**Background**

A food packer loads closed cartons into cardboard trays by hand and can't staff the job. A small machine builder with saws, a weld shop and ordinary machine tools will supply a case packing cell with delta robots. The cell folds each tray from a flat wrap-around blank, loads it, closes it and sends it out.

**Goals**

- Pack at least 20 trays a minute, each with four cartons in two layers.
- Each robot carries 6 kg, for heavier goods later.
- Run 15 minutes between refills of blanks. Operators load them by hand, onto a surface no higher than 1,000 mm.
- Bad trays leave the line without stopping the cell.
- Later trays will be 440 to 490 mm across, otherwise alike. They may need swapped tooling and hand settings, but no new stations.

**Constraints**

- Twelve cells a year, as a middle-priced product.
- Cartons: 240 x 225 x 120 mm, 1.5 kg, arriving 860 mm above the floor.
- Blanks: 610 x 920 mm, 3 mm board, 0.26 kg. The tray is 260 mm long, 480 mm across and 260 mm high when closed. Two 70 mm ledges fold over the load; before that its walls stand 330 mm high.
- Trays leave 690 mm above the floor.
- Room: 11 m long, 3.5 m wide with the operator's panel swung out and the doors shut, 3.0 m high. Mass up to 4,500 kg.
- Supply: 460 V, three-phase, 60 Hz, 15 kW; air at 6 bar.
- Stop circuit to category 3, level d. Guards and openings to ISO 13857.
- A dry indoor hall with paper dust, two shifts a day.

The designer's answer:

**What 20 trays a minute asks**

A tray every 3 s means 80 cartons a minute. A full tray weighs 4 x 1.5 + 0.26 = 6.3 kg. The robots are sized for 6 kg at the cups.

**1. One frame and one track**

Separate erector, packer and closer machines would need two more transfers and more floor. I put all three in one frame of 6,660 x 2,020 x 2,160 mm, with a bay for each job. Trays ride in pockets between lugs on two toothed belts, at a 550 mm pitch. Plain belts with stops would let a tray drift before each station. The lugs leave it 2.5 mm each way, and their tapered tops lead it in.

The track motor gives 100 N m on a 79.6 mm pitch radius, or 1,250 N. Ten full trays and the belts weigh about 73 kg. At 5 m/s² with friction they need about 550 N.

**2. Blanks stand on edge**

A flat pile for 15 minutes is 300 x 3 = 900 mm high. It would have to start almost on the floor and ride on a lift. I stand the blanks on two belts 900 mm high, leaning 10° against a gate. About 1,250 mm of belt holds some 400 blanks, or 20 minutes.

A suction arm of 550 mm reach swings each blank 80° onto level horns, then ducks 45° further under the track. Starting in 0.1 s takes roughly 65 N m; its gearmotor gives 100 N m.

**3. The tray is folded by pushing it down**

A mandrel pushes the blank's floor between the horns, which fold up the walls. Fixed shoes turn up the floor's flaps, two guns lay glue on them, and four air-driven fingers press the side flaps on.

The stroke is 1,050 mm. A rod cylinder above the carriage, which parks at 2,000 mm, would pass the 3.0 m ceiling. I use a toothed belt beside a size 20 profile rail. The lid folder, top press and reject pusher follow the same pattern.

- Force: 24 N m / 0.035 m = 686 N, with 1,700 N at the peak.
- The lid folder's head is the heaviest, at about 43 kg. It needs 420 N to hold and 43 x (9.8 + 10) = 850 N to start.
- A runaway at 1.5 m/s carries ½ x 43 x 1.5² = 48 J. Each end buffer takes 85 J. On the way down, though, the motor's push and the weight add up to 1,700 + 420 = 2,120 N, which uses up the other 37 J in 17 mm. The buffer's stroke is still to be checked against that; if it is longer, a larger buffer is needed.

**4. Two robots over the track**

One robot would have 0.75 s to cross more than half a metre, go down over a 330 mm wall and return. Two have 1.5 s each. They hang 1,100 mm apart, between the track and the carton belt.

- Upper arms are 400 mm and rods 830 mm. Picking 530 mm behind and 180 mm upstream of the robot's centre puts two arms 67 and 68° below level. That is near the useful limit, so the controller must bar poses where links meet.
- About 12 kg moves, payload included. At 20 m/s² upward that is 360 N. If one 400 mm arm took it all, it would need 143 N m; each shoulder gives 140 N m continuously and 300 N m at the peak.
- Two 80 mm cups hold 340 N. A 6 kg carton lifted at 20 m/s² pulls 180 N.
- Each robot hangs from two 80 x 120 x 4 mm tubes spanning 1,876 mm. A 600 N jolt bends them about 0.06 mm.
- The ball joints are 20 mm stainless balls in acetal liners, and springs between paired rods take up wear. Carbon tubes keep the rods light.
- A telescopic shaft turns the gripper from a motor on the bridge, so the platform doesn't carry that motor.

**5. Closing and sorting**

A plough folds the leading ledge over the load, and an air-driven finger, the lid tucker, folds the trailing one. Guns glue under the ledges' tabs on the index that leads into the press, so the beads are still hot there. Blades turn the tabs down; one top and two side presses hold the joints.

Two eyes then check for a tray and for a ledge standing up. A bad tray is pushed to the rear onto a sloping roller lane, and is lifted off outside the cell.

**6. Keeping hands out while trays come through**

Sixteen interlocked doors close the long sides. Cartons enter by an 868 mm tunnel. Trays and rejects leave by tunnels with light curtains that tell a tray from a person. The outfeed mouth is 861 mm from the sweep of the lugs.

The stop circuit opens two contactors in series, vents the air through a two-channel valve and disables the glue guns.

**7. Processes for twelve a year**

No casting or mould is planned at this volume.

- Frame, slide columns and rams: sawn S235 tube, welded and painted.
- Brackets, tables and stands: laser-cut plate, bent where needed.
- Slide seats: milled after welding, with 3 mm left for it, because welding pulls them out of line.
- Robot bases, brackets and hubs: milled 6061. Studs, spindles and liners: turned.
- Clear guards: routed 5 mm polycarbonate.
- Tray guides: stainless, since card rubs on them.

**Bought parts**

Servo gearmotors, reducers, profile rails, belts, sealed bearings, air cylinders, drum motor, glue melter, light curtains, roller lane, drives and controls.

**Cables and hoses**

Cables for the robots, slides and panel rise from the rear cabinets to wire trays under the roof; those for the track and its stations run low. A chain carries the lid tucker's lines; the top press has one too, still empty. Each robot's vacuum hose runs along one rod to a rotary union, so it can't wind up.

**Order of assembly**

1. Weld and paint the frame; fit the feet and level it.
2. Fit the magazine belts, guard, picker and gate.
3. Fit the track, forming tables and horns, then the slides and carton belt.
4. Build each robot on a stand and lift it in; add its wrist drive.
5. Fit the closing stations, cabinets, wire trays and panel.
6. Hang the doors, fit the outfeed and wire the cell.
7. Test the stop circuit, zero the axes and run blanks.

For service, idlers sit in slots, so belts can be slackened and changed. The former, lid folder and top press hang on theirs and would drop, so each is first driven down onto its lower end buffer, with no tray under it, and rests there. Each rail device in the cabinet clips off to the front.

**Check against the brief**

The model doesn't yet have the changes called for below: it still has the shorter reject lane, the outfeed gearmotor in its way and the uncut floor plate, and it lacks the magazine's blank sensors and strips, the carton tunnel's light curtain and the skirts at the floor.

- 20 trays a minute: to be tested; I estimate about 26.
- 6 kg at each robot: peak torque suffices on paper, and so does cup force in a straight lift. How fast the cups can sweep 6 kg sideways without slip is still to be worked out, and the controller must keep to it. Continuous torque at the edge of reach is to be tested.
- 15 minutes of blanks: met, about 19 minutes at 20 trays a minute and 14.6 at 26, since 20 of the 400 blanks must stay in the mouth. Loading height: met, 900 mm.
- Rejects without a stop: missed when bad trays follow each other. One at a time leaves freely, but if it still stands at the lane's end when the next one comes, an eye holds that one back and the cell waits. Before release the lane must become 1,300 mm longer, for 1,300 / 260 = 5 more trays, and the outfeed belts' gearmotor, which stands in its way, must move to their front side; the outfeed's floor plate must be cut back where the falling lane meets it. The drive's new seat with its torque arm, and the legs under the longer lane, are still to be worked out. The cell is then at most 9.63 + 1.3 = 10.93 m long.
- Trays 440 to 490 mm across: met. Station slots cover 400 to 550 mm, and the mandrel is a change part. Another length or height needs more change parts.
- Carton and tray heights: met, 860 and 690 mm.
- Room: met, about 9.63 x 2.97 x 2.7 m, with the panel out and the cable chains raised.
- Mass: estimated at 3,400 kg, or about 3,700 kg with outfeed and reject lane; to be weighed.
- 15 kW: to be tested. Melter and 24 V supply take about 4 kW, which leaves 11 kW for the drives. Their ratings add up to 9 + 6.6 + 0.8 + 0.25 = 16.7 kW, so their draw over a cycle must be worked out before the test.
- 460 V and 6 bar: met by the chosen units.
- Category 3, level d: designed in, to be validated.
- ISO 13857: missed at the magazine, the carton tunnel and the floor. The magazine's mouth, about 700 mm wide, is shut only by the blanks, so an arm can reach the picker when it runs empty. A light curtain there would be broken by the blanks themselves; instead, safety-rated sensors must stop the cell while 20 blanks still stand in the mouth, and strips must close the (700 - 610) / 2 = 45 mm on each side of them. The strips' shape is still to be worked out, since they have to follow the gate's width and clear the feet of its uprights. So are the sensors' kind and their place on the movable gate: a plain safety beam won't do, since a faulty one looks blocked, as if blanks stood there. Whether 20 blanks withstand a push is to be tested. The tunnels keep the 850 mm reach distance. The standard gives it for openings up to 120 mm, though, and the carton tunnel, which has no light curtain, is 150 mm high above its belt, so 850 mm isn't enough there. A 120 mm carton has to pass, so a lower roof is no cure: before release this mouth needs a curtain, one that tells a carton from an arm. Its place in the tunnel and the way of its cables are still to be worked out. The cell's stopping time, which every curtain's distance rests on, is to be measured. Under the doors and end sills 90 to 95 mm stay open, and from the front doors the lugs' lower run is only about 650 mm away, not 850: skirts must narrow this gap to 20 mm, for which 120 mm is enough. Door gaps are to be measured on the built cell.
- Two shifts in paper dust: the shaft bearings are sealed; the life of the rail blocks and acetal liners is to be tested.
- Twelve a year: met, with jigs but no moulds or dies. Cost: not costed.

design.py (build123d, millimetres) builds the pieces and their assembly, and ends with product, the parts list, where each made piece names the folder of its shop programs. Part 1 of 9:

FILE: design.py
"""Wrap-around case packer with two delta robots. x runs with the cases, y from the operator to the rear, z up."""

from collections import defaultdict
from contextlib import contextmanager
from math import acos, atan2, cos, degrees, hypot, radians, sin, sqrt, tan

from build123d import *


def grid(xs, ys):
    return [(x, y) for x in xs for y in ys]


def square(across, up=None):
    return grid((-across / 2, across / 2), (-(up or across) / 2, (up or across) / 2))


def circle(d, count, start=0):
    return [(d / 2 * cos(a), d / 2 * sin(a)) for a in (radians(start + 360 * k / count) for k in range(count))]


def moved(points, dx, dy):
    return [(x + dx, y + dy) for x, y in points]


STEEL, SHEET_STEEL, STAINLESS, FREE_STAINLESS = "mild steel S235", "steel DC01", "stainless steel 304", "stainless steel 303"
ALUMINIUM, EXTRUSION, ACETAL, SHAFT_STEEL, POLYCARBONATE = "aluminium 6061-T6", "aluminium 6063-T6", "acetal (POM)", "steel C45", "PC"
BOARD_LAMINATE = "FR4"
GREY, DARK_GREY, NAVY, ANODISED, BRIGHT = "#b2b4b0 paint", "#6f7271 paint", "#041c4c paint", "anodised aluminium", "stainless steel"

# Fasteners, by thread
PITCH = {3: 0.5, 4: 0.7, 5: 0.8, 6: 1, 8: 1.25, 10: 1.5, 12: 1.75, 16: 2, 20: 2.5}
CLEAR = {3: 3.4, 4: 4.5, 5: 5.5, 6: 6.6, 8: 9, 10: 11, 12: 13.5, 16: 17.5}  # ISO 273, medium
CAP_HEAD = {3: (5.5, 2.5), 4: (7, 3), 5: (8.5, 4), 6: (10, 5), 8: (13, 6), 10: (16, 8), 12: (18, 10), 16: (24, 14)}  # ISO 4762: head, key
WASHER = {8: (8.4, 16, 1.6), 10: (10.5, 20, 2)}  # ISO 7089
BUTTON_HEAD = {4: (7.6, 2.2, 2.5), 5: (9.5, 2.75, 3), 6: (10.5, 3.3, 4), 8: (14, 4.4, 5), 10: (17.5, 5.5, 6)}  # ISO 7380: head, height, key
G_QUARTER, G_QUARTER_PITCH = 13.16, 1.337  # ISO 228 G1/4

# Shafts and what turns them
SHAFT_D, SHAFT_PLAY = 25, 0.02
KEY_W, KEY_H, KEY_L, KEY_SUNK, KEY_SEAT = 8, 7, 28, 4, 15.8  # DIN 6885 A 8 x 7; seat: from the axis to the floor of the hub's keyway
KEYWAY_L, KEYWAY_W = KEY_L + 0.2, KEY_W - 0.03  # P9 in the shaft
GEARBOX, GEARBOX_BOLTS, SLEEVE_D, GEAR_MOTOR, GEAR_MOTOR_L = 110, 80, 40, 80, 190
FLANGE_BOLTS, FLANGE_FOOT, FLANGE_RING_D, FLANGE_RING = 99, 14, 34, (2, 36)  # UCFL205
MANIFOLD, CUP_X, CUP_D, CUP_H = (190, 56, 26), 55, 80, 56
PULLEY_D, PULLEY_W, IDLER_AXLE, BELT_W, BELT_T, RIM = 68.2, 36, 20, 32, 3, 1.5
BELT_PITCH, PULLEY_TEETH = 10, 22  # AT10
TORQUE_OFF, TORQUE_REACH, TORQUE_BUSH = 40, 150, 25  # a torque arm: from the bearing's seat, and from the shaft
TAKE_UP, JACK_EDGE = 8, 28  # an idler's slot, each way; from its axis to the edge that takes its jack screw

# Frame
LENGTH, WIDTH, HEIGHT, GAP = 6660, 2020, 2160, 90
BEAM = (150, 100, 5)  # posts and beams: hollow section
SLIM_BEAM = (120, 100, 5)  # in the roof, where the first robot's elbow passes
POST_X = (75, 1435, 3735, LENGTH - 75)
POST_Y = (BEAM[1] / 2, WIDTH - BEAM[1] / 2)
BAYS = [(a + BEAM[0] / 2, b - BEAM[0] / 2) for a, b in zip(POST_X, POST_X[1:])]
CAP_T, FOOT_PLATE_T, VENT, POST_HOLES = 4, 20, 6.6, [(0, 1885), (30, 1885), (-34, 125)]
SPINE_Y = (425, 1475)
BASE_TOP, ROOF, EAVE = GAP + BEAM[1], HEIGHT - BEAM[1], HEIGHT - BEAM[0]
BRACE, KNEE, FLOOR_KNEE = (80, 80, 4), 330, 180
FOOT_D, FOOT_STEM, FOOT_H, STUD_H, BUSH_D = 120, 20, 160, 20, 14

# Robot bridges
ROBOT_X, ROBOT_Y = (1930, 3030), 880
BRIDGE_W, BRIDGE_Y, BRIDGE_TOP, BRIDGE_BEAM = 670, 62, 2312, (80, 120, 4)
BRIDGE_END_T, BRIDGE_COVER_T, MOUNT_T, MOUNT_L, PAD_T = 10, 3, 20, 620, 12
MOUNT_Z = BRIDGE_TOP - BRIDGE_BEAM[1] - MOUNT_T
ARM_AZIMUTH = (350, 110, 230)
MOUNT_BOLTS, MOUNT_CLAMPS = circle(460, 3, ARM_AZIMUTH[0] + 60), square(400, 520)
WRIST_MOTOR_TURN, WRIST_ZERO, CABLE_HOLE = 190, 130, 50
BRIDGE_STEP, DUCT_STAND, DUCT_STAND_AT, ROOF_BUSHES = (50, BRIDGE_TOP - BRIDGE_BEAM[1] - HEIGHT + 12), (140, 125, 16), (1420, 420), (330, 6460)

# End wall and magazine. The gate leans into the machine; u runs square to it and v up along it, from the deck.
DECK, GATE_X, LEAN, LINE_Y = 900, -205, 10, 755
STILE_HOLE = 14  # for the stop button's cable
GUARD_Y, GUARD_T, GUARD_V, GUARD_BACK, GUARD_STILE, GUARD_SCREWS = 160, 2, (-650, 1060), 60, (40, 60, 6), (320, 800, 1280, 1760)
GUARD_SILL, GUARD_APRON, GUARD_EDGE, GUARD_FLOOR = -135, -10, 350, 380  # v of the leaf's top under the belts and beside them; from the track's middle to its edge; the floor's depth
GUARD_FRAME, GUARD_RAILS, GUARD_RAIL_T, GUARD_BOLTS = (40, 40, 3), (-628, -258), 8, (60, 92)  # behind the sheet, bolted to the cheek
FLANK_SCREWS, LEAF_SCREWS, RAIL_SCREW_Y = (-545, 350, 690), (-628, -300), 418  # v along the frame's post, and the place on each rail
REAR_GUARD_Y, REAR_GUARD_T, REAR_GUARD_TOP, SHAFT_GAP = 1160, 3, 1170, 4  # its outer face, against the far stile
TOP_PANE, TOP_PANE_STUDS, GUSSET_X = (GUARD_Y + 5, 412, 1950, ROOF - 5), [(185, 2005), (245, 2040)], 26  # clear, over the leaning guard
HATCH, HATCH_AT, TOP_PANEL, STRIP_T = (150, 230), (560, -395), (338, 334), 2
BRACKET_Z, BRACKET_ARM, BRACKET_TIP, STRUT, STRUT_X, STRUT_ANGLE = (200, 760), (100, 100, 5), -1000, (50, 100, 4), -870, 40
PLATE_T, TABLE_X, TABLE_END, OUTRIGGER_X, OUTRIGGER_Y = 12, (-400, -232), REAR_GUARD_Y + 12, (-1030, -860), (530, 1130)
TABLE_TOP = BRACKET_Z[1] + PLATE_T
FEED_Y, FEED_BEAM, FEED_X, NOSE_X, FEED_DRIVE_X, NOSE_T = (LINE_Y - 160, LINE_Y + 160), (40, 60), (-1460, -260), -1515, -205, 5
FEED_Z = DECK - BELT_T - PULLEY_D / 2
FEED_BEAM_Z = DECK - BELT_T - FEED_BEAM[1] / 2
NOSE_SCREWS, SUPPORT_SCREWS, DRIVE_PLATE_SCREWS = (-1420, -1320), (-966, -940, -914), (-380, -320)
FEED_BOX, WORM_OFF, WORM_WALL, FEED_MOTOR = 120, 50, 34, (76, 190)  # worm gearbox size 50, outboard of the rear belt
FEED_ARM_TURN, SUPPORT_X = 70, (SUPPORT_SCREWS[0] - 30, SUPPORT_SCREWS[-1] + 20)  # its torque arm, from straight down toward the nose
FEED_HOLES, ARM_SLOTS, ARM_SLOT, GATE_RIB, CLEAT, CLEAT_Y, CLEAT_V = (-1268, -1016, -884, -615), (-770, -620, -470), (70, 24), (28, 690), (41, 40, 4), 665, (-335, -443)
UPRIGHT, UPRIGHT_U, OUTER_U, UPRIGHT_Y, UPRIGHT_L, OUTER_L, SLOT_PITCH = (100, 40), -60, -735, (360, 1103), 1130, 860, 50
FOOT_BASE, FOOT_BOLT_Y, FOOT_BOLT_X = (950, 1095), 1005, (-36, 16)
RAIL_Z, FAR_RAIL_L, TOP_RAIL_L, NEAR_RAIL_L, RAIL_H, FAR_RAIL_T, NEAR_RAIL = (1168, 1530, 1716), 1330, 575, 590, 40, 8, (40, 20, 2)
RAIL_SPACER_L, CLAMP_SCREW_Z, FOOT_SCREW_Z, FINGER_Z, FINGER_T, FINGER_SLOTS = 38, 35, 110, (1060, 1630), 5, (-30, 30)
BLANK, BLANK_T, LEDGE, FLOOR, TAB, FLAP_SLOT = (610, 920), 3, 70, 257, 40, 8  # a floor of 257 between its creases folds to 260 outside
CREASES = (LEDGE, (BLANK[1] - FLOOR) / 2, (BLANK[1] + FLOOR) / 2, BLANK[1] - LEDGE)  # ledge, wall, floor, wall, ledge: a tray whose ledges hold the load in, with no lid
CROSS_TRAVEL = (-40, 35)  # all that touches the case's ends is set so far in or out: cases 400 to 550 wide. Another length or height takes change parts
SCREW_X, SCREW_Z, SCREW_Y, SCREW_JOURNAL, GATE_RAIL_X, GATE_TRAVEL, HANDWHEEL_D = -340, 690, (GUARD_Y, 660), 16, -275, (-120, 140), 180
GUIDE_RAIL, GUIDE_H, BLOCK, BLOCK_BOLTS, RAIL_PITCH = (20, 17.5), 30, (78, 44), square(36, 32), 60  # profile rail 20
PICKER_AT, PICKER_REACH, PICKER_HUB, PICKER_KEYS = (60, 760), 550, (50, 90), (-22, 22)
PICKER_SWING, PICKER_DUCK = 90 - LEAN, 45  # it lays the blank level on the horns, over the case ahead, and then ducks under the track
HORN_D, HORN_Z, HORN_OFF, HORN_T, HORN_PLAY, GATE_EYE = 20, 1045, 270, 8, 1, (0, 920)
HORN_SCREWS, HORN_FOOT_SCREWS, HORN_FOOT_Y = [(145, 910), (180, 910)], [(-15, -40), (15, -40)], 1170
HANDWHEEL_Y = GUARD_Y - 22.5
CHEEK_Y = (LINE_Y - BEAM[1] / 2, LINE_Y + BEAM[1] / 2)

# Case track and product belt
CASE, CASE_WALL, CASE_X, CASE_PITCH, CASE_COUNT, BOARD = (260, 480, 260), 330, 1030, 550, 11, 3
FIRST_LOADED, FIRST_CLOSED, CARTON, TALLEST_CASE = 4, 7, (240, 225, 120), 400
TRACK_Y, TRACK_X, TRACK_TOP, LUG_BELT_W, LUG_BACK, LUG = (LINE_Y - 150, LINE_Y + 150), (400, 6475), 690, 50, 2, (25, 40, 70)
LUG_SPAN, LUG_LEAD = 29 * BELT_PITCH, (14, 30)  # the pocket leaves a tray 2.5 each way, and its mouth 14 more
TRACK_PULLEY, TRACK_TEETH, TRACK_PULLEY_W, TRACK_BEAM, WEAR_T = 157.3, 50, 56, (60, 60, 3), 1  # AT10
TRACK_Z, BEARER_TOP, TRACK_CLEAR = TRACK_TOP - BELT_T - TRACK_PULLEY / 2, TRACK_TOP - BELT_T - WEAR_T - TRACK_BEAM[1], 90
TRACK_BEAM_L, CASE_Z = TRACK_X[1] - TRACK_X[0] - 2 * TRACK_CLEAR, TRACK_TOP + LUG_BACK
BEARER_X, BEARER_Y, SIDE_BAR, SIDE_BAR_OFF = (1060, 2500, 3430, 4900, 6150), (335, 1638), (40, 40, 3), 400
SIDE_BAR_TOP, LEG_SCREWS = BEARER_TOP - TRACK_BEAM[1], (220, 310)
GUIDE_X, GUIDE_Z, GUIDE_T, GUIDE_STANDS, STAND_T, GUIDE_KNOB_OFF = (1540, 3870), (735, 806), 5, (1660, 2260, 3280), 10, 375
DECK_PLATE, DECK_X, DECK_TOP, REJECT_X, REJECT_Y = (1000, 130, 3), range(2210, 5500, 1080), 681, (5960, 6250), 1440
FIRST_DECK, SIDE_BAR_START = (880, 1630), 420
GUIDE_OFF, GUIDE_SLITS, SHOE_L, SHOE_TOP, SHOE_T, TRAY_T = CASE[1] / 2 + 5, (2290, 3090), 90, 900, 4, 8
SKID_Y, SKID_X, EYE_POST, EYE_X, EYE_Z, EYE_SCREWS = (LINE_Y - 75, LINE_Y + 75), (6120, 6670), (25, 25), 555, 1450, [(-12, 0), (12, 0)]
EYE_Y, EYE_FOOT, EYE_ARM_TURN, EYE_T = LINE_Y - SIDE_BAR_OFF - (SIDE_BAR[0] + EYE_POST[1]) / 2, SIDE_BAR_TOP - SIDE_BAR[1], 40, 4
EYE_ARM, EYE_TAB_X, EYE_TAB, EYE_SEAT, EYE_AIM = (150, 40), 486, 60, (34, -52), 38  # from the arm's tab it looks down at the blank on the horns, and on to the tray's floor in the pocket
CHECK_X, LANE_EYE_X, EYE_STAND, EYE_HEIGHTS = 5800, 7700, (30, 10), (165, 395)  # past the press one eye sees the case, and one a ledge that stands up
PRODUCT_Y, PRODUCT_X, PRODUCT_TOP, PRODUCT_W, DRUM_W, DRUM_D, PRODUCT_T = 1425, (100, 3560), 860, 250, 260, 113, 2
PRODUCT_SIDE, PRODUCT_SIDE_Z, PRODUCT_GAP, PRODUCT_FOOT_Y, CARTON_EYE_X, CARTON_STOP_X = (30, 100, 3), 820, 276, 135, (1300, 3100), 3200
LANE_OFF, LANE_X, LANE_PADS, LANE_PAD, LANE_T = 115, (880, 3190), range(1000, 3200, 500), (44, 28, 12), 5  # the cartons' centring guides
BELT_RIB, RIB_GROOVE = (6, 4), (7, 4.5)  # guide profile K6, drawn square
DRUM_Z, CARTON_X = PRODUCT_TOP - PRODUCT_T - DRUM_D / 2, (1250, 1750, 2300, 2850)
GRIP_OFF = 15  # the cups take a carton so far on the robots' side of its middle

# The outfeed has the magazine's belts, and rejects roll out beside it. Each leaves by a tunnel with a light curtain, 850 from the moving parts, ISO 13855 and 13857
OUTFEED_SHIFT, OUTFEED_X, OUTFEED_LEGS, OUTFEED_T = (8190, 0, TRACK_TOP - DECK), (6690, 8060), (6750, 7850), 4
OUTFEED_LANES, OUTFEED_FEET = (LINE_Y, REJECT_Y), (LINE_Y - 260, REJECT_Y + 260)
OUTFEED_Z, OUTFEED_SOLE, OUTFEED_BOLTS, OUTFEED_BEAM = TABLE_TOP + OUTFEED_SHIFT[2], (100, 150), [(0, -52), (0, 52)], BRACE
OUTFEED_SEAT = GAP + FOOT_PLATE_T + OUTFEED_BEAM[1]  # both legs stand at this height
TUNNELS = {  # its ends; its hoops; half its width inside; floor and ceiling
    "Infeed": ((-18, 850), (160, 810), PRODUCT_GAP / 2, (PRODUCT_SIDE_Z + PRODUCT_SIDE[1] / 2, 1010)),
    "Outfeed": ((6687, 7490), (6740, 7475), 310, (OUTFEED_Z, TRACK_TOP + TALLEST_CASE + 40))}
HOOP_W, HOOP_T, TUNNEL_SILL = 25, 10, 15  # over the sill, 118 are left under the lowest beam
CURTAIN, CURTAIN_Z, CURTAIN_SCREWS = (25, 430, 30), 895, [(0, -145), (0, 145)]
ROLLERS, ROLLER_D, ROLLER_PITCH, LANE_FALL = (1840, 600, 36), 30, 75, 2.5  # length, width between its guides, depth; degrees
ROLLER_GUIDE, LANE_FOOT, LANE_FEET, LANE_SCREWS = (4, 40), (30, 8), (2, 11, 21), (-150, 150)  # each foot lies behind the roller of that number
LANE_HOLE = 7  # ISO 273, coarse, as the feet stand far apart

# Belt slides. A slide is drawn about its carriage, on the rail's seat: z along the travel, y into the column.
COLUMN, CARRIAGE, CARRIAGE_T, RAM, RAM_X, PUSHER_RAM, PUSHER_RAM_BACK = (100, 100, 6), (-105, 95), 12, (60, 60, 3), 60, (60, 100, 4), 40
RAILS = {"Former": ("Slide", "Former"), "Closer": ("Closer", "Closer"), "Pusher": ("Slide", "Former")}  # the pusher has the former's rail and rail bar
BLOCK_OFF, CARRIAGE_END = {"Former": 60, "Closer": 60, "Pusher": 180}, 40  # from the carriage's middle to each block, and on to its end
RAIL_BAR, RAIL_SHOULDER, FACING, BLOCK_SEAT = (40, 12), 3, 3, 56  # seats are milled after welding, from stock that is thicker by the facing
COLUMN_BACK = RAIL_BAR[1] + COLUMN[1]
SLIDE_BELT_X, SLIDE_BELT_Y, SLIDE_PLATE_Y, ANCHOR_L, ANCHOR_SCREWS = -115, 67, 87, 110, (-45, 45)
SLIDE_BUFFER, BUFFER_FACE, BUFFER_AT, BUFFER_PLATE_T = (34, 30), 30, (-60, -4), 15  # behind the carriage, with room to bulge beside the column
STRIKER_IN, STRIKER_ROOT = 15, 48  # from the carriage's end to the face that meets the buffer
ANCHOR_X, RAM_Y = SLIDE_BELT_X + (PULLEY_D + BELT_T) / 2, -GUIDE_H - CARRIAGE_T - RAM[1] / 2
SLIDES = {  # travel; the column's ends; the motor's and the idler's pulley
    "Former": ((-1050, 0), (-1225, 190), (120, -1170)),
    "Closer": ((-90, 220), (-325, 535), (-230, 355)),
    "Pusher": ((-690, 120), (-945, 960), (1000, -830))}
FORMER_AT, FORMER_DROP, FORMER_STUB = (CASE_X - CASE_PITCH + CASE[0] / 2, 1142, 2000), 178, 260  # its carriage passes behind the widest blank's flaps, and stops above the gun and the fingers
MANDREL, MANDREL_T, MANDREL_INNER = (FLOOR - BOARD - 2, CASE[1] - 8, 70), 6, 70  # its four sides straddle both runs of the track, so the lower buffer has its stroke
CLOSER_X, CLOSER_Y, CLOSER_Z, RAM_TOP, HEAD_Z, PLOUGH_Z = (4640, 5320), LINE_Y - RAM_Y, 1625, 2250, 1145, 1035
LID_BEAM_X, PRESS_BEAM_X, PLOUGH_X, PLOUGH_W, LID_HANGERS, PRESS_HANGERS = (3760, 5130), (5340, 5790), (3860, 5428), 340, (4100, 4800, 5100), (5470, 5650)
LID_TUCKER_AT = (3830, 1180)  # with the lid folder 83 down, the plough lies on the folded ledges and the finger's tip passes 5 over them
BLADE_X, BLADE_Z, BLADE_T, BLADE_KNOB = (4740, 4790, 5260, 5370, 5425), (998, 1042, 1100), 4, (120, 1063)  # the ledges' tabs pass under the blades as far as the guns, and are then turned down
BLADE_ARM_TOP = 1085
PUSHER_AT, PUSHER_LEGS, PUSHER_GUARD, PUSHER_SCREEN = (5930, 1060, 2420), (380, 1330), (150, 1400, 2240, 2410), (5700, 6150, 2530, 6)
PADDLE, PADDLE_Y, PADDLE_Z, PUSHER_ARM_Z, PUSHER_ARM_W = (240, 50, 6), 456, 770, TRACK_TOP + TALLEST_CASE + LEDGE + 10, 70  # its arm reaches over the tallest case with a ledge up, and the paddle waits in front of the widest
HOOD, HOOD_TAIL, HOOD_SCREWS, HOOD_SLEEVE = (100, 60, 3), 140, [(0, -55), (0, -85)], (12, 8)
CHAIN_R, CHAIN, CHAIN_Z, CHAIN_END = 200, (120, 35), (2390, 2360), 15
CHAIN_SCREWS, PUSHER_GUARD_SCREWS = [(-CHAIN_R - 13, y) for y in (-40, 40)], (2270, 2350)

# Delta robot
SHOULDER_Z, SHOULDER_R, UPPER_ARM, ROD, PAIR, PLATFORM_R = 1900, 200, 400, 830, 120, 70
ARM_DROP, ARM_LIMITS = 10, (-40, 90)  # degrees below level: as drawn, and the travel
ELBOW_R, ELBOW_Z = SHOULDER_R + UPPER_ARM * cos(radians(ARM_DROP)), SHOULDER_Z - UPPER_ARM * sin(radians(ARM_DROP))
PLATFORM_Z = ELBOW_Z - sqrt(ROD ** 2 - (ELBOW_R - PLATFORM_R) ** 2)
BASE_Z, BASE_T, BASE_FLAT, SPACER_D, SPACER_SUNK = 2050, 20, 320, 60, 3  # bored seats in the base and the mount locate the spacers
DIAMOND_PIN, DIAMOND_LAND, DIAMOND_SUNK = (6, 20), 1.5, 9  # one in each bracket and each reducer's flange
BRACKET_T, BRACKET_R, BRACKET_TOP, BRACKET_SCREWS = 20, 85, 100, (-75, 0, 75)
BRACKET_PINS = {"Dowel pin": (-38, 8, 16, 13), "Diamond pin": (38, DIAMOND_PIN[0], DIAMOND_SUNK, 12)}  # outward from the pivot; diameter; its hole's depth in the bracket and in the base
HUB_T, HUB_R, HUB_NECK, HUB_SOCKET, HUB_PILOT, HUB_WEB = 56, 48, 100, 48, 3, 14
RATIO, OUTPUT_D, OUTPUT_BOLTS, OUTPUT_PIN = 31, 80, circle(63, 8, 22.5), circle(63, 1)  # ISO 9409-1-63
REDUCER_D, REDUCER_SEAT, REDUCER_FLANGE, REDUCER_L, REDUCER_BOLTS = 110, 29, 8, 120, circle(132, 8, 22.5)
MOTOR, MOTOR_L, MOTOR_FLANGE, MOTOR_PILOT, MOTOR_SHAFT, MOTOR_BOLTS = 100, 200, 10, 95, 19, circle(115, 4, 45)
FLANGE_Y = HUB_PILOT - HUB_T / 2  # the reducer's output face, from the arm's middle
BRACKET_Y = FLANGE_Y - REDUCER_SEAT + BRACKET_T / 2
ARM_TUBE, ARM_WALL, TUBE_SEATS, BOND = 45, 3, (44, 40), 0.1  # the tube is turned for the hub and bored for the cap
ARM_PINS, ARM_PIN_D = (80, UPPER_ARM - 63, UPPER_ARM), 5  # drilled in a jig that holds the elbow's axis parallel to the shoulder's
ELBOW_CAP, ELBOW_SPIGOT, ELBOW_BORE, ELBOW_PIN_D, EAR, STUD_HOLE = (-45, 22), 35, (25, 58), 20, 64, 21
BALL_D, BALL_NECK, NECK_FILLET, BALL_COLLAR, STUD, STUD_L = 20, 8.5, 1.5, 16, 10, 15
LINER_D, LINER_H, LINER_SEAT, SOCKET_D, SOCKET_T, SOCKET_W, SOCKET_L, SPRING_AT = 28, 6, 3.4, 36, 16, 16, 85, 50  # the ball tilts 45 degrees
ROD_D, ROD_BORE, ROD_NUT, PLUG_COLLAR, PLUG_SPIGOT, PLUG_THREAD = 20, 17, 5, 6, 30, 22
ROD_START = SOCKET_L + ROD_NUT + 4 + PLUG_COLLAR
SPRING_D, SPRING_WIRE, SPRING_EYE, SLEEVE, SLEEVE_L = 10, 1.2, 8, 40, 480
PLATFORM_T, WRIST_BEARING, CAP_SCREWS = 30, (20, 47, 20.6), circle(58, 3, 60)  # 3204
TOOL_D, TOOL_T, TOOL_BOLTS, TOOL_PILOT = 50, 12, circle(40, 4, 45), 25  # ISO 9409-1-40-4-M6
YOKE_D, YOKE_BORE, YOKE_FORK, YOKE_L, YOKE_PIN, CROSS_PIN = 32, 16, 22, 44, 34, 5
UPPER_CROSS_Z, LOWER_CROSS = 2000, 62
SPLINE_L, SPLINE_NUT, TELESCOPE, TELESCOPE_TOP = 520, (26, 50), (30, 26), 555
WRIST_MOTOR_Z = BRIDGE_TOP + BRIDGE_COVER_T + PAD_T
TOOL_Z = -PLATFORM_T / 2 - 2 - TOOL_T
TOOL_PIN, ROTOR_D, CHANNEL, CHANNEL_Z, CHANNEL_END, PORT_DEPTH = 6.02, 50, 11.8, -10, 63, 9
STEM_L = 65  # the rotary union, which also keeps the rods clear of the case's walls at the bottom layer
UNION_D, UNION_Z, UNION_PIN_R, UNION_TURN, UNION_BORE, O_RING = 76, (-36, -8), 33, -60, 8, (9, 13, 1.5)
UNION_PORT = (UNION_D / 2 + 16, 0, sum(UNION_Z) / 2)
CUPS_Z = TOOL_Z - STEM_L - MANIFOLD[2] - CUP_H
BUFFER_D, BUFFER_H, BUFFER_R = 25, 20, 300

# Tuckers, glue guns and side presses
SHELF, SHELF_SCREWS, SHELF_TOP, SHELF_OFF = (120, 120, 10), square(84, 50), 780, 375
GUN_X, PRESS_X, STAND_BOLTS, STAND_BOLT_Z = 5175, CASE_X + 8 * CASE_PITCH + CASE[0] / 2, (365, 405), 735  # the beads are laid on the index that leads into the press
FORMING_Z, FORMING_TABLE, FORMING_NOTCH, FORMING_RESTS, FORMING_BOLTS = 638, (260, 240, 460), (130, 325), (-170, 170), (375, 405)
FLAP_TUCKER, FLAP_FINGER_L, FLAP_FINGER_T = (193, 285), 128, 12  # its pivot, from the middle of the pocket
FINGER_PAD, FINGER_EDGE = (58, 32, 6), FLAP_TUCKER[1] - CASE[1] / 2 - BOARD  # it presses from 67 to 125 off the middle
TRAY_GUN_OFF, TRAY_GUN_Z, TRAY_GUN_BASE, TRAY_GUN_SCREWS, TRAY_GUN_BODY = 312, 740, (104, 44), [(-42, 0), (42, 0)], (60, -32, 48, 52)  # on its stand; the body's width, front, back and top
TRAY_NOZZLE, TRAY_NOZZLE_L, TRAY_NOZZLE_TURN = (25, -12, 28), 52, 45  # level, and outside the swing of the walls' flaps; each throws 28, to 82 off the middle
GUN_BASE, GUN_FOOT, INSULATOR_T = (104, 70), 18, 10  # every gun stands on an insulator
ACTUATOR, TABLE_D, TABLE_H, TABLE_SCREWS, FINGER_L = (115, 70, 62), 46, 8, circle(32, 4, 45), 140
CYLINDER, CYLINDER_PLATE, PRESS_STROKE, SIDE_PLATE, SIDE_SCREWS = (112, 110, 48), 15, 60, (250, 246, 4), square(70, 24)
SIDE_PLATE_UP, PRESS_PAD_T, NOZZLE_Z = 21, 4, 930  # the beads lie under the ledges' tabs
MELTER, MELTER_X, MELTER_FEET = (520, 280, 420), 5500, (-220, 220)

# Cabinets, trays and boxes
CABINET_X, CABINET_Y, CABINET_TOP, CABINET_T, CABINET_LIP = (2050, 2380, 3715, 5050), (1645, 1910), 1090, 2, 50
CABINET_BAYS = [(CABINET_X[0], CABINET_X[1] - CABINET_T), CABINET_X[1:3], CABINET_X[2:]]  # valves, behind a partition; controls; drives
CABINET_L, CABINET_H, CABINET_D = [b - a for a, b in CABINET_BAYS], CABINET_TOP - BASE_TOP, CABINET_Y[1] - CABINET_Y[0]
DOOR_SCREW_IN, CABINET_FEET = 34, (180, CABINET_L[1] - 180)
CABINET_DOORS = {"Control": (1, 2420, 1110, 143), "Drive": (2, 4640, -710, 115)}  # bay, hinged edge, width from there, and the swing until it meets the guard
CABINET_DOOR_H, CABINET_DOOR_OUT, CABINET_LAP, RIM_T, SEAL_W, SEAL_H, HINGE_R, HINGE_FOOT = 830, 20, 25, 3, 14, 20, 6, 3.5
CABINET_MIDDLE, CABINET_HINGES, HINGE_SCREWS, LOCKS, LOCK_IN = BASE_TOP + CABINET_H / 2, (-290, 290), [(0, -45), (0, 45)], (-230, 230), 50
TONGUE_T, TONGUE_LAP, TONGUE_RAMP = 4, 7, (3, 8)
COVER, COVER_SCREWS, COVER_WINDOW = (50, 710, 300, 1055), grid((120, 690), (430, 930)), (290, 660, 400, 900)  # toward the robots, from the start of a bay
CABINET_FOOT_X = [start + dx for start in CABINET_X[1:3] for dx in CABINET_FEET]
MOUNTING_X = [(2090, 2340), (2450, 3500), (3960, 4610)]  # each plate goes in by its door
MOUNTING_Y, MOUNTING_T, MOUNTING_IN, ENTRY_D, ENTRY_IN = CABINET_Y[0] + CABINET_T + STUD_H, 5, 20, 90, (125, 1850)
MOUNTING_Z, FAN, FAN_AT, GLAND_AT = (BASE_TOP + 120, CABINET_TOP - 120), 150, (1790, 900), (1790, 260)
DRIVE, DRIVE_X, DRIVE_Z, DRIVE_SCREWS = (70, 340, 190), range(4001, 4570, 71), 640, (-155, 155)
DRIVE_SOCKETS = [(1, 140), (1, 70), (-1, 140), (-1, 70)]  # on the top or the bottom, and how far from the plate
DIN_X, DIN_L, DIN_Z, DIN_SCREWS, RAIL_HOLE, DUCT_Z = 2975, 1020, (880, 560), (-460, 0, 460), 6.3, (720, 400)
DIN_SIZE = {"Controller": (220, 125, 120), "Safety relay": (90, 100, 115), "Network switch": (60, 125, 100), "Feed driver": (45, 100, 100), "Belt inverter": (90, 170, 150),
            "Power supply": (110, 125, 130), "Breakers": (210, 90, 72), "Contactor": (70, 90, 105), "Terminal strip": (400, 60, 48)}
DIN_DEVICES = (  # row, place along it, name
    (0, -390, "Controller"), (0, -190, "Safety relay"), (0, -80, "Network switch"), (0, 20, "Feed driver"), (0, 90, "Feed driver"), (0, 230, "Belt inverter"), (0, 390, "Power supply"),
    (1, -390, "Breakers"), (1, -200, "Contactor"), (1, -120, "Contactor"), (1, 220, "Terminal strip"))
VALVE_Z, AIR_UNIT_Z, VALVE_SCREWS, VALVE_ENTRY_X = 820, 480, (-85, 85), CABINET_BAYS[0][1] - ENTRY_IN[0]
TRAY, TRAY_WIRE, TRAY_PITCH, TRAY_LUG, ROOF_TRAY_L, DROP_TRAY_L, ROOF_TRAY_Z = (100, 55), 5, 100, 45, 1600, 700, 1995
ROOF_TRAY_X, DROP_TRAYS = (1090, 2720, 4570), ((0, 730), (0, 1480), (2, 1480))  # middles; post and height
BOX, BOX_AT, BOX_SCREWS, BOX_BRACKET_Y, BOX_LID = (340, 290, 150), (3350, 1435), square(280, 60), 1945, square(316, 266)
ISOLATOR, ISOLATOR_Z = (96, 150, 90), 980
SENSOR_SOCKETS = [(x, y) for y, x in grid((-30, -10, 10, 30), (-15, 15))]
BOARD_SIZE, BOARD_T, BOARD_SCREWS, BOARD_POST = (120, 80), 1.6, square(110, 70), 12

# Operator panel. Its case is drawn about the middle of its front, with y up and z toward the operator.
PANEL_PIVOT, PANEL_SWING, PANEL_REACH, PANEL_TAIL, PANEL_TURN, PANEL_FACING = (POST_X[2], POST_Y[0]), (-60, 60), 740, 160, (-100, 100), 220
PANEL_TUBE, PANEL_ARM_Z, PANEL_ELBOW, SWIVEL_H, SWIVEL_SCREWS = (75, 75, 3), 2268, 42, 60, [(0, -52), (0, 52)]
SWIVEL_THREAD = 26
PANEL_CASE, PANEL_TOP, PANEL_SEAM, PANEL_WALL, PANEL_CORNER, PANEL_BUSHES = (460, 404, 140), 1592, 85, 2, 22, square(410, 350)
SCREEN, SCREEN_UP, BUTTON_X, BUTTON_UP, PANEL_STOP_X, BUTTON_HOLE = (362, 272), 38, (-130, -86, -42, 2), -132, 92, 22.5
GRIP, GRIP_AT, GRIP_RIM, PANEL_STUD = (160, 30, 16), (-10, -80), 5, (0, 188)
COUPLING_H, COUPLING_SOCKET, COUPLING_SCREWS = 100, 45, circle(110, 4, 45)
DROP_TUBE = (*PANEL_TUBE[:2], 6)  # its wall is tapped
DROP_END, SWIVEL_TOP, LEVER_AT = PANEL_TOP + COUPLING_H - COUPLING_SOCKET, PANEL_ARM_Z - PANEL_TUBE[1] / 2 - HEIGHT - SHELF[2], (28, 48)

# Doors and guards. A door is drawn about the middle of its hinge line, x toward its free edge and y into the machine.
NARROW, WIDE, HINGE_OFF = 480, 780, 60
DOOR_SWING = defaultdict(lambda: 164, {"front door 1": 161, "front door 6": 152, **{f"{row} door {k}": swing for row in ("front", "rear") for k, swing in ((4, 170), (7, 165))}})  # until it lies against the frame
MULLION, MULLION_TIE, MULLION_X, MULLION_Y = (40, 40, 3), (40, 100, 3), (2130, 4680), 75
DOORS = [(BAYS[0][0] + HINGE_OFF, NARROW), (BAYS[0][1] - HINGE_OFF, -NARROW),  # hinge line, and how far the free stile lies from it
         (BAYS[1][0] + HINGE_OFF, NARROW), (MULLION_X[0] + MULLION[0] / 2 + HINGE_OFF, WIDE), (BAYS[1][1] - HINGE_OFF, -NARROW),
         (BAYS[2][0] + HINGE_OFF, WIDE), (MULLION_X[1] + MULLION[0] / 2 + HINGE_OFF, WIDE), (BAYS[2][1] - HINGE_OFF, -WIDE)]
DOOR_Y, DOOR_Z, STILE, DOOR_BAR, BAR_Z = 5, 1050, (25, 25, 3), (40, 25, 2), 650
HINGE_STILE_L, FREE_STILE_L, HINGE_T, PLUG_FLANGE, HINGE_GAP = 1670, 1910, 10, 3, 0.5  # the brackets are tacked to a jig that gives this gap
PANE_T, PANE_H, PANE_TAIL, PANE_LIP, PANE_STUDS = 5, FREE_STILE_L, 45, 58, (-800, -410, 0, 410, 800)  # a shut door leaves 15 at most beside it and 5 under the eave, ISO 13857
PANE_PLAY, PANE_SLIT_END = 5, 24  # round a hinge bracket and the interlock
CABLE_SLIT = (45, 18)  # in an end pane, for a stop button's cable; too narrow for an arm, ISO 13857
REAR_OUTRIGGER, OUTRIGGER_SCREWS = (40, 100, 6), (1720, 1860)
GUSSET, SWITCH, SWITCH_SCREWS, ACTUATOR_BLOCK = 110, (64, 56, 25), (-22, 22), (64, 20, 12)
SWITCH_FACE = DOOR_Y + 1.5 + ACTUATOR_BLOCK[2] - POST_Y[0]
END_PANES = {"Infeed pane": (REAR_GUARD_Y + 5, WIDTH - 20, 1090, HEIGHT - 70), "Outfeed pane": (20, WIDTH - 20, TUNNELS["Outfeed"][3][1] + 20, HEIGHT - 70)}
SKIRT_Z, SKIRT_STUDS = 120, grid(POST_Y, (300, 820))  # the lower outfeed pane
INFEED_PANEL, INFEED_GLAND, PANEL_IN = (CHEEK_Y[1] + PLATE_T, WIDTH - BEAM[1] + 20, BASE_TOP - 20, 730), (1288, 250), 25  # it laps on post and sill
END_PANEL = (BEAM[1], 330, BASE_TOP, 975)
STOP_BOX, STOP_Z, STOP_SCREWS, STOP_PAD_T = (84, 84, 70), 1035, [(-30, -30), (30, 30)], 6


UP, DOWN, FRONT, REAR, UPSTREAM, DOWNSTREAM = (0, 0, 1), (0, 0, -1), (0, -1, 0), (0, 1, 0), (-1, 0, 0), (1, 0, 0)
STANDING, HANGING = (Align.CENTER, Align.CENTER, Align.MIN), (Align.CENTER, Align.CENTER, Align.MAX)


def face_at(origin, normal=UP, x=None):
    """A plane through origin. Its x is the piece's x, or y where the normal lies along x."""
    return Plane(origin, x_dir=x or ((0, 1, 0) if abs(Vector(normal).X) > 0.9 else (1, 0, 0)), z_dir=normal)


def holes(d, points, depth, plane=Plane.XY):
    """Drills the part in hand from the plane, against its normal. A hole of a thread's size is tapped."""
    with Locations(*[plane.location * Pos(x, y) for x, y in points]):
        Cylinder(d / 2, depth, align=HANGING, mode=Mode.SUBTRACT)


def slab(x0, x1, y0, y1, z0, z1, mode=Mode.ADD):
    """Adds a box to the part in hand, or takes it away."""
    with Locations((x0, y0, z0)):
        Box(x1 - x0, y1 - y0, z1 - z0, align=Align.MIN, mode=mode)


def boss(d, height, points=((0, 0),), plane=Plane.XY):
    with Locations(*[plane.location * Pos(x, y) for x, y in points]):
        Cylinder(d / 2, height, align=STANDING)


def socket(key, depth, plane):
    """A hexagon socket in the part in hand."""
    with BuildSketch(plane) as hexagon:
        RegularPolygon(key / 2, 6, major_radius=False)
    extrude(hexagon.sketch, amount=-depth, mode=Mode.SUBTRACT)


def keyed_shaft(z0, z1, keys):
    d = SHAFT_D - SHAFT_PLAY
    with BuildPart() as shaft:
        add(turned([(0, z0), (d - 2, z0), (d, z0 + 1), (d, z1 - 1), (d - 2, z1), (0, z1)]))
        for z in keys:
            keyway(z)
    return shaft.part


def keyway(z):
    """The slot for a parallel key on the +x side of the shaft in hand, with its middle at z."""
    with BuildSketch(Plane.YZ.offset(SHAFT_D / 2 - KEY_SUNK)) as slot:
        with Locations((0, z)):
            SlotOverall(KEYWAY_L, KEYWAY_W, rotation=90)
    extrude(slot.sketch, amount=KEY_H, mode=Mode.SUBTRACT)


def keyed_bore(z0, z1):
    holes(SHAFT_D, [(0, 0)], z1 - z0, Plane.XY.offset(z1))
    slab(0, KEY_SEAT, -KEY_W / 2 - 0.02, KEY_W / 2 + 0.02, z0, z1, Mode.SUBTRACT)


def rectangle(x0, x1, y0, y1):
    return [(x0, y0), (x1, y0), (x1, y1), (x0, y1)]


def plate(corners, thickness, drilled=(), radius=3, windows=(), slots=()):
    """A flat piece on z = 0. A corner may carry its own radius; drilled: (d, points); slots: (width, from, to)."""
    with BuildPart() as flat:
        with BuildSketch() as outline:
            for ring, mode in ((corners, Mode.ADD), *((window, Mode.SUBTRACT) for window in windows)):
                with BuildLine():
                    Polyline([c[:2] for c in ring], close=True)
                make_face(mode=mode)
                for c in ring:
                    if r := c[2] if len(c) > 2 else radius:
                        fillet(outline.vertices().sort_by_distance((*c[:2], 0))[0], r)
            for width, a, b in slots:
                SlotCenterPoint(((a[0] + b[0]) / 2, (a[1] + b[1]) / 2), b, width, mode=Mode.SUBTRACT)
            for d, points in drilled:
                with Locations(*points):
                    Circle(d / 2, mode=Mode.SUBTRACT)
        extrude(amount=thickness, dir=UP)
    return flat.part


def tube(section, length, start=0, end=0, drilled=()):
    """A hollow section (x, y, wall) along z from 0. A mitre lengthens the +x side at the end and shortens it at the start.
    drilled: (d, points, depth, plane)."""
    w, h, wall = section
    with BuildPart() as bar:
        with BuildSketch(Plane.XY.offset(-w)):
            RectangleRounded(w, h, 1.5 * wall)
            RectangleRounded(w - 2 * wall, h - 2 * wall, wall / 2, mode=Mode.SUBTRACT)
        extrude(amount=length + 2 * w)
        split(bisect_by=Plane((0, 0, 0), z_dir=(-sin(radians(start)), 0, cos(radians(start)))), keep=Keep.TOP)
        split(bisect_by=Plane((0, 0, length), z_dir=(-sin(radians(end)), 0, cos(radians(end)))), keep=Keep.BOTTOM)
        for hole in drilled:
            holes(*hole)
    return bar.part


def side(section, way):
    """The outer face of a section that looks that way: x runs across it, y along the bar."""
    normal = Vector(way)
    return Plane(normal * (section[0 if way[0] else 1] / 2), x_dir=Vector(UP).cross(normal), z_dir=normal)


def one_wall(section, points, way, d=6):
    """Holes for screws that clamp a tube's far wall; their heads go in through the near one."""
    return [(CLEAR[d], points, max(section[:2]), side(section, way)), (CAP_HEAD[d][0] + 3, points, section[2], side(section, way))]


def take_up_plate(corners):
    """It bears an idler on its origin. The belt pulls toward -x, and a jack screw from that side pushes the idler's bolt along a slot."""
    with BuildPart() as flat:
        add(plate(corners, PLATE_T, slots=[(CLEAR[10], (-TAKE_UP, 0), (TAKE_UP, 0))]))
        holes(6, [(0, 0)], JACK_EDGE, face_at((-JACK_EDGE, 0, PLATE_T / 2), UPSTREAM))
    return flat.part


def turned(profile, drilled=()):
    """A round piece about z, from its (diameter, z) corners."""
    with BuildPart() as piece:
        with BuildSketch(Plane.XZ):
            Polygon(*[(d / 2, z) for d, z in profile], align=None)
        revolve(axis=Axis.Z)
        for hole in drilled:
            holes(*hole)
    return piece.part


def ring(outer, inner, height, z=0):
    return turned([(inner, z), (outer, z), (outer, z + height), (inner, z + height)])


def folded(path, thickness, length, drilled=(), radius=None):
    """Sheet along z from 0, whose middle follows the path in x and y. radius: inside the bends, one thickness if not given."""
    corners, inner, flanks = [Vector(*p) for p in path], radius or thickness, {1: [], -1: []}
    for k, p in enumerate(corners):
        a, b = ((q - r).normalized() for q, r in ((corners[max(k, 1)], corners[max(k, 1) - 1]), (corners[min(k + 1, len(path) - 1)], corners[min(k + 1, len(path) - 1) - 1])))
        across, turn = Vector(UP).cross(a + b) * (thickness / 2 / (1 + a.dot(b))), a.cross(b).Z
        for hand, flank in flanks.items():
            flank.append((*tuple(p + across * hand)[:2], 0 if abs(turn) < 1e-6 else inner + thickness * (turn * hand < 0)))
    with BuildPart() as sheet:
        add(plate(flanks[-1] + flanks[1][::-1], length))
        for hole in drilled:
            holes(*hole)
    return sheet.part


def fold_square(thickness, spans, first, second):
    """Two flat leaves joined by a square bend along z, over those spans: the first lies along x, the second along y. Each starts two thicknesses from the corner."""
    bend = 2 * thickness
    with BuildPart() as sheet:
        for low, high in spans:
            with BuildSketch(Plane.XY.offset(low)):
                with Locations((bend, bend)):
                    Circle(bend)
                    Circle(thickness, mode=Mode.SUBTRACT)
                Rectangle(bend, bend, align=Align.MIN, mode=Mode.INTERSECT)
            extrude(amount=high - low)
        add(face_at((0, thickness, 0), FRONT).location * first)
        add(face_at((0, 0, 0), DOWNSTREAM).location * second)
    return sheet.part


def belt_loop(d, centres, width, thickness):
    """A belt round two wheels of diameter d, one at the origin and one along x. Teeth are not drawn."""
    with BuildPart() as belt:
        with BuildSketch():
            with Locations((centres / 2, 0)):
                SlotCenterToCenter(centres, d + 2 * thickness)
                SlotCenterToCenter(centres, d, mode=Mode.SUBTRACT)
        extrude(amount=width / 2, both=True)
    return belt.part


def square_of(w, h):
    return rectangle(-w / 2, w / 2, -h / 2, h / 2)


# ---- Standard parts

def make_cap_screw(d, length):
    head, key = CAP_HEAD[d]
    with BuildPart() as screw:
        boss(head, d)
        Cylinder(d / 2, length, align=HANGING)
        socket(key, d / 2, Plane.XY.offset(d))
    return screw.part


def make_button_screw(d, length):
    head, height, key = BUTTON_HEAD[d]
    with BuildPart() as screw:
        add(turned([(0, -length), (d, -length), (d, 0), (head, 0), (head, height / 4), (0.8 * head, 0.75 * height), (head / 2, height), (0, height)]))
        socket(key, height / 2, Plane.XY.offset(height))
    return screw.part


def make_set_screw(d, length):
    with BuildPart() as screw:
        Cylinder(d / 2, length, align=HANGING)
        socket(d / 2, d / 2, Plane.XY)
    return screw.part


def make_washer(d):
    inner, outer, height = WASHER[d]
    return ring(outer, inner, height)


def make_flanged_screw():
    with BuildPart() as screw:
        add(make_button_screw(6, 16))
        boss(13.6, 1.2)
    return screw.part


def hexagon_nut(d, across, height):
    with BuildPart() as nut:
        with BuildSketch():
            RegularPolygon(across / 2, 6, major_radius=False)
            Circle(d / 2, mode=Mode.SUBTRACT)
        extrude(amount=height)
    return nut.part


def make_parallel_key():
    with BuildPart() as key:
        with BuildSketch(Plane.YZ.offset(SHAFT_D / 2 - KEY_SUNK)):
            SlotOverall(KEY_L, KEY_W, rotation=90)
        extrude(amount=KEY_H)
    return key.part


def make_flange_bearing_housing():
    with BuildPart() as housing:
        add(plate([(-78, 0, 14), (0, -40, 34), (78, 0, 14), (0, 40, 34)], FLANGE_FOOT, [(CLEAR[12], [(-FLANGE_BOLTS / 2, 0), (FLANGE_BOLTS / 2, 0)])]))
        boss(62, 27)
        holes(FLANGE_RING_D + 0.1, [(0, 0)], 27, Plane.XY.offset(27))
    return housing.part


def make_flange_bearing_inner_ring():
    low, high = FLANGE_RING
    return turned([(SHAFT_D, low), (FLANGE_RING_D, low), (FLANGE_RING_D, high), (SHAFT_D, high)], [(6, [(0, 31.5)], 8, side((FLANGE_RING_D, FLANGE_RING_D), REAR))])


def timing_pulley(d, teeth, width):
    with BuildPart() as pulley:
        with BuildSketch():
            Circle(d / 2)
            with PolarLocations(d / 2, teeth, 180 / teeth):
                Rectangle(5, 5, mode=Mode.SUBTRACT)
        extrude(amount=width / 2, both=True)
        for z in (-width / 2, width / 2 - RIM):
            boss(d + 5, RIM, plane=Plane.XY.offset(z))
        keyed_bore(-width / 2, width / 2)
        holes(6, [(0, 0)], d / 2, side((d, d), REAR))
    return pulley.part


def make_small_pulley():
    return timing_pulley(PULLEY_D, PULLEY_TEETH, PULLEY_W)


def idler_wheel(d, width):
    half = [(IDLER_AXLE + 0.1, width / 2), (d + 5, width / 2), (d + 5, width / 2 - RIM), (d, width / 2 - RIM)]
    return turned(half + [(dia, -z) for dia, z in reversed(half)])


def make_small_idler_wheel():
    return idler_wheel(PULLEY_D, PULLEY_W)


def make_small_idler_axle():
    return ring(IDLER_AXLE, 10, PULLEY_W + 4, -PULLEY_W / 2 - 2)


def make_blue_knob():
    with BuildPart() as knob:
        add(turned([(0, -14), (8, -14), (8, 0), (22, 0), (18, 18), (40, 24), (40, 34), (32, 38), (0, 38)]))
        holes(14, circle(48, 6), 22, Plane.XY.offset(38))
    return knob.part


def make_gearmotor_case():
    """Right-angle gearbox with a hollow shaft along z; it seats on z = 0 and its motor points along x."""
    with BuildPart() as case:
        with BuildSketch():
            RectangleRounded(GEARBOX, GEARBOX, 8)
        extrude(amount=GEARBOX)
        with BuildSketch(face_at((GEARBOX / 2, 0, GEARBOX / 2), DOWNSTREAM)):
            Circle(GEAR_MOTOR / 2 - 4)
        extrude(amount=GEAR_MOTOR_L)
        for start, length in ((12, 10), (26, 110), (140, GEAR_MOTOR_L - 148)):  # flange, stator, brake and encoder
            with BuildSketch(face_at((GEARBOX / 2 + start, 0, GEARBOX / 2), DOWNSTREAM)):
                RectangleRounded(GEAR_MOTOR, GEAR_MOTOR, 12)
            extrude(amount=length)
        boss(24, 18, [(GEARBOX / 2 + GEAR_MOTOR_L - 28, 0)], Plane.XY.offset((GEARBOX + GEAR_MOTOR) / 2))  # one-cable plug
        holes(SLEEVE_D + 0.1, [(0, 0)], GEARBOX, Plane.XY.offset(GEARBOX))
        holes(CLEAR[8], square(GEARBOX_BOLTS), GEARBOX, Plane.XY.offset(GEARBOX))
    return case.part


def make_gearmotor_sleeve():
    with BuildPart() as sleeve:
        boss(SLEEVE_D, GEARBOX + 14, plane=Plane.XY.offset(1))
        keyed_bore(0, GEARBOX + 15)
        holes(6, [(0, GEARBOX + 8)], 10, side((SLEEVE_D, SLEEVE_D), REAR))
    return sleeve.part

def make_torque_arm():
    half = GEARBOX / 2
    return plate([(-half, -half), (half, -half), (TORQUE_REACH + 26, -24, 20), (TORQUE_REACH + 26, 24, 20), (half, half), (-half, half)], PLATE_T,
                 [(32, [(0, 0)]), (8, square(GEARBOX_BOLTS)), (TORQUE_BUSH, [(TORQUE_REACH, 0)])], 8)


def make_torque_post():
    return turned([(CLEAR[10], 0), (30, 0), (30, TORQUE_OFF - 4), (16, TORQUE_OFF - 4), (16, TORQUE_OFF), (CLEAR[10], TORQUE_OFF)])


def make_torque_bush():
    return ring(TORQUE_BUSH + 0.04, 10.2, PLATE_T)


# ---- Frame

def vented(section, length, start=0, end=0):
    return tube(section, length, start, end, [(VENT, [(0, length / 2)], section[2], side(section, REAR))])


def make_post():
    with BuildPart() as post:
        add(vented(BEAM, HEIGHT - CAP_T - GAP - FOOT_PLATE_T))
        holes(CLEAR[6], [(y, z - GAP - FOOT_PLATE_T) for y, z in POST_HOLES], BEAM[2], side(BEAM, UPSTREAM))
    return post.part


def make_post_cap():
    return plate(square_of(*BEAM[:2]), CAP_T, radius=1.5 * BEAM[2])


def make_foot_plate():
    return plate(square_of(*BEAM[:2]), FOOT_PLATE_T, [(FOOT_STEM, [(0, 0)])], 1.5 * BEAM[2])


def make_forming_bay_beam():
    return bay_beam(0)


def make_loading_bay_beam():
    return bay_beam(1)


def make_closing_bay_beam():
    return bay_beam(2)


def bay_beam(bay):
    """As an eave, it is tapped underneath for the doors' interlocks; in the base, those holes are its vents."""
    start, end = BAYS[bay]
    switches = [(0, switch_x(*door) + dx - start) for door in DOORS if start < door[0] < end for dx in SWITCH_SCREWS]
    return tube(BEAM, end - start, drilled=[(5, switches, BEAM[2], side(BEAM, DOWNSTREAM))])


def make_cross_beam():
    return vented(BEAM, WIDTH - 2 * BEAM[1])


def make_slim_cross_beam():
    return vented(SLIM_BEAM, WIDTH - 2 * BEAM[1])


def make_knee_brace():
    return vented(BRACE, KNEE * sqrt(2), 45, -45)


def make_floor_brace():
    return vented(BRACE, FLOOR_KNEE * sqrt(2), 45, -45)


def make_levelling_foot():
    return turned([(0, 0), (FOOT_D, 0), (FOOT_D, 9), (FOOT_D - 14, 14), (48, 20), (40, 32), (FOOT_STEM, 36), (FOOT_STEM, FOOT_H), (0, FOOT_H)])


def make_foot_nut():
    return hexagon_nut(FOOT_STEM, 30, 10)


def make_bridge_beam():
    return vented(BRIDGE_BEAM, WIDTH - 2 * (BRIDGE_Y + BRIDGE_END_T))


def make_bridge_end():
    half, under, (out, step) = BRIDGE_W / 2, BRIDGE_TOP - BRIDGE_BEAM[1] - HEIGHT, BRIDGE_STEP
    return plate([(out - half, 0), (half + out, 0), (half + out, step), (half, step), (half, BRIDGE_TOP - HEIGHT), (-half, BRIDGE_TOP - HEIGHT), (-half, under), (out - half, under)], BRIDGE_END_T)


def make_duct_stand():
    length, height, stem = DUCT_STAND
    half = [(stem / 2, 0, 0), (stem / 2, height - 8), (length / 2, height - 8), (length / 2, height)]
    return plate(half + [(-x, *rest) for x, *rest in reversed(half)], BRIDGE_END_T)


def make_bridge_cover():
    y = ROBOT_Y - WIDTH / 2
    return plate(square_of(BRIDGE_W, WIDTH - 2 * BRIDGE_Y), BRIDGE_COVER_T, [(130, [(0, y)]), (CABLE_HOLE, [(0, y + 330)])])


def make_robot_mount():
    with BuildPart() as mount:
        add(plate(square_of(BRIDGE_W - 30, MOUNT_L), MOUNT_T, [(16, MOUNT_BOLTS), (320, [(0, 0)]), (CLEAR[6], MOUNT_CLAMPS)], 20))
        holes(SPACER_D + 0.04, [(x, -y) for x, y in MOUNT_BOLTS], SPACER_SUNK, face_at((0, 0, 0), DOWN))
    return mount.part


def make_wrist_motor_pad():
    return plate(square_of(170, 148), PAD_T, [(8, square(GEARBOX_BOLTS)), (44, [(0, 0)])], 10)  # no wider than the vise


# ---- End wall and magazine

def lean_x(u, z):
    return GATE_X + (z - DECK) * tan(radians(LEAN)) + u / cos(radians(LEAN))


def lean_u(x, z):
    return (x - GATE_X) * cos(radians(LEAN)) - (z - DECK) * sin(radians(LEAN))


def lean_v(x, z):
    return (x - GATE_X) * sin(radians(LEAN)) + (z - DECK) * cos(radians(LEAN))


def slot_holes(z):
    """Where a level plate meets the two slots of an upright, z above the plate's origin."""
    return [(z * tan(radians(LEAN)) + hand * SLOT_PITCH / 2 / cos(radians(LEAN)), z) for hand in (-1, 1)]


def make_corner_strip():
    return plate(rectangle(0, BEAM[0], GAP, HEIGHT), STRIP_T)


def make_top_panel():
    return plate(square_of(*TOP_PANEL), 3)


def make_top_finger():
    u, top = UPRIGHT_U + UPRIGHT[0] / 2, HEIGHT - TOP_PANEL[1] + 40
    return plate([(lean_x(u, top - 75), top - 75), (-3, top - 50), (-3, top), (lean_x(u, top), top)], 6)


def make_guard_stile():
    return tube(GUARD_STILE, ROOF - BASE_TOP, drilled=[(6, [(0, z - BASE_TOP) for z in GUARD_SCREWS], GUARD_STILE[2], side(GUARD_STILE, REAR)),
                                                       (STILE_HOLE, [(0, STOP_Z - BASE_TOP)], GUARD_STILE[0], side(GUARD_STILE, UPSTREAM))])


CHEEK_FACE, GUARD_POST_AT, BELT_SIDE = CHEEK_Y[0] - PLATE_T, GUARD_T + GUARD_FRAME[0] / 2, FEED_BEAM[0] / 2 + 2 * NOSE_T
GUARD_FRAME_V, GUARD_RAIL_Y = GUARD_V[0] + GUARD_T, GUARD_Y + GUARD_T + GUARD_FRAME[1]


def leaf_screws():
    return grid([GUARD_Y + GUARD_POST_AT], LEAF_SCREWS) + grid([RAIL_SCREW_Y], GUARD_RAILS)
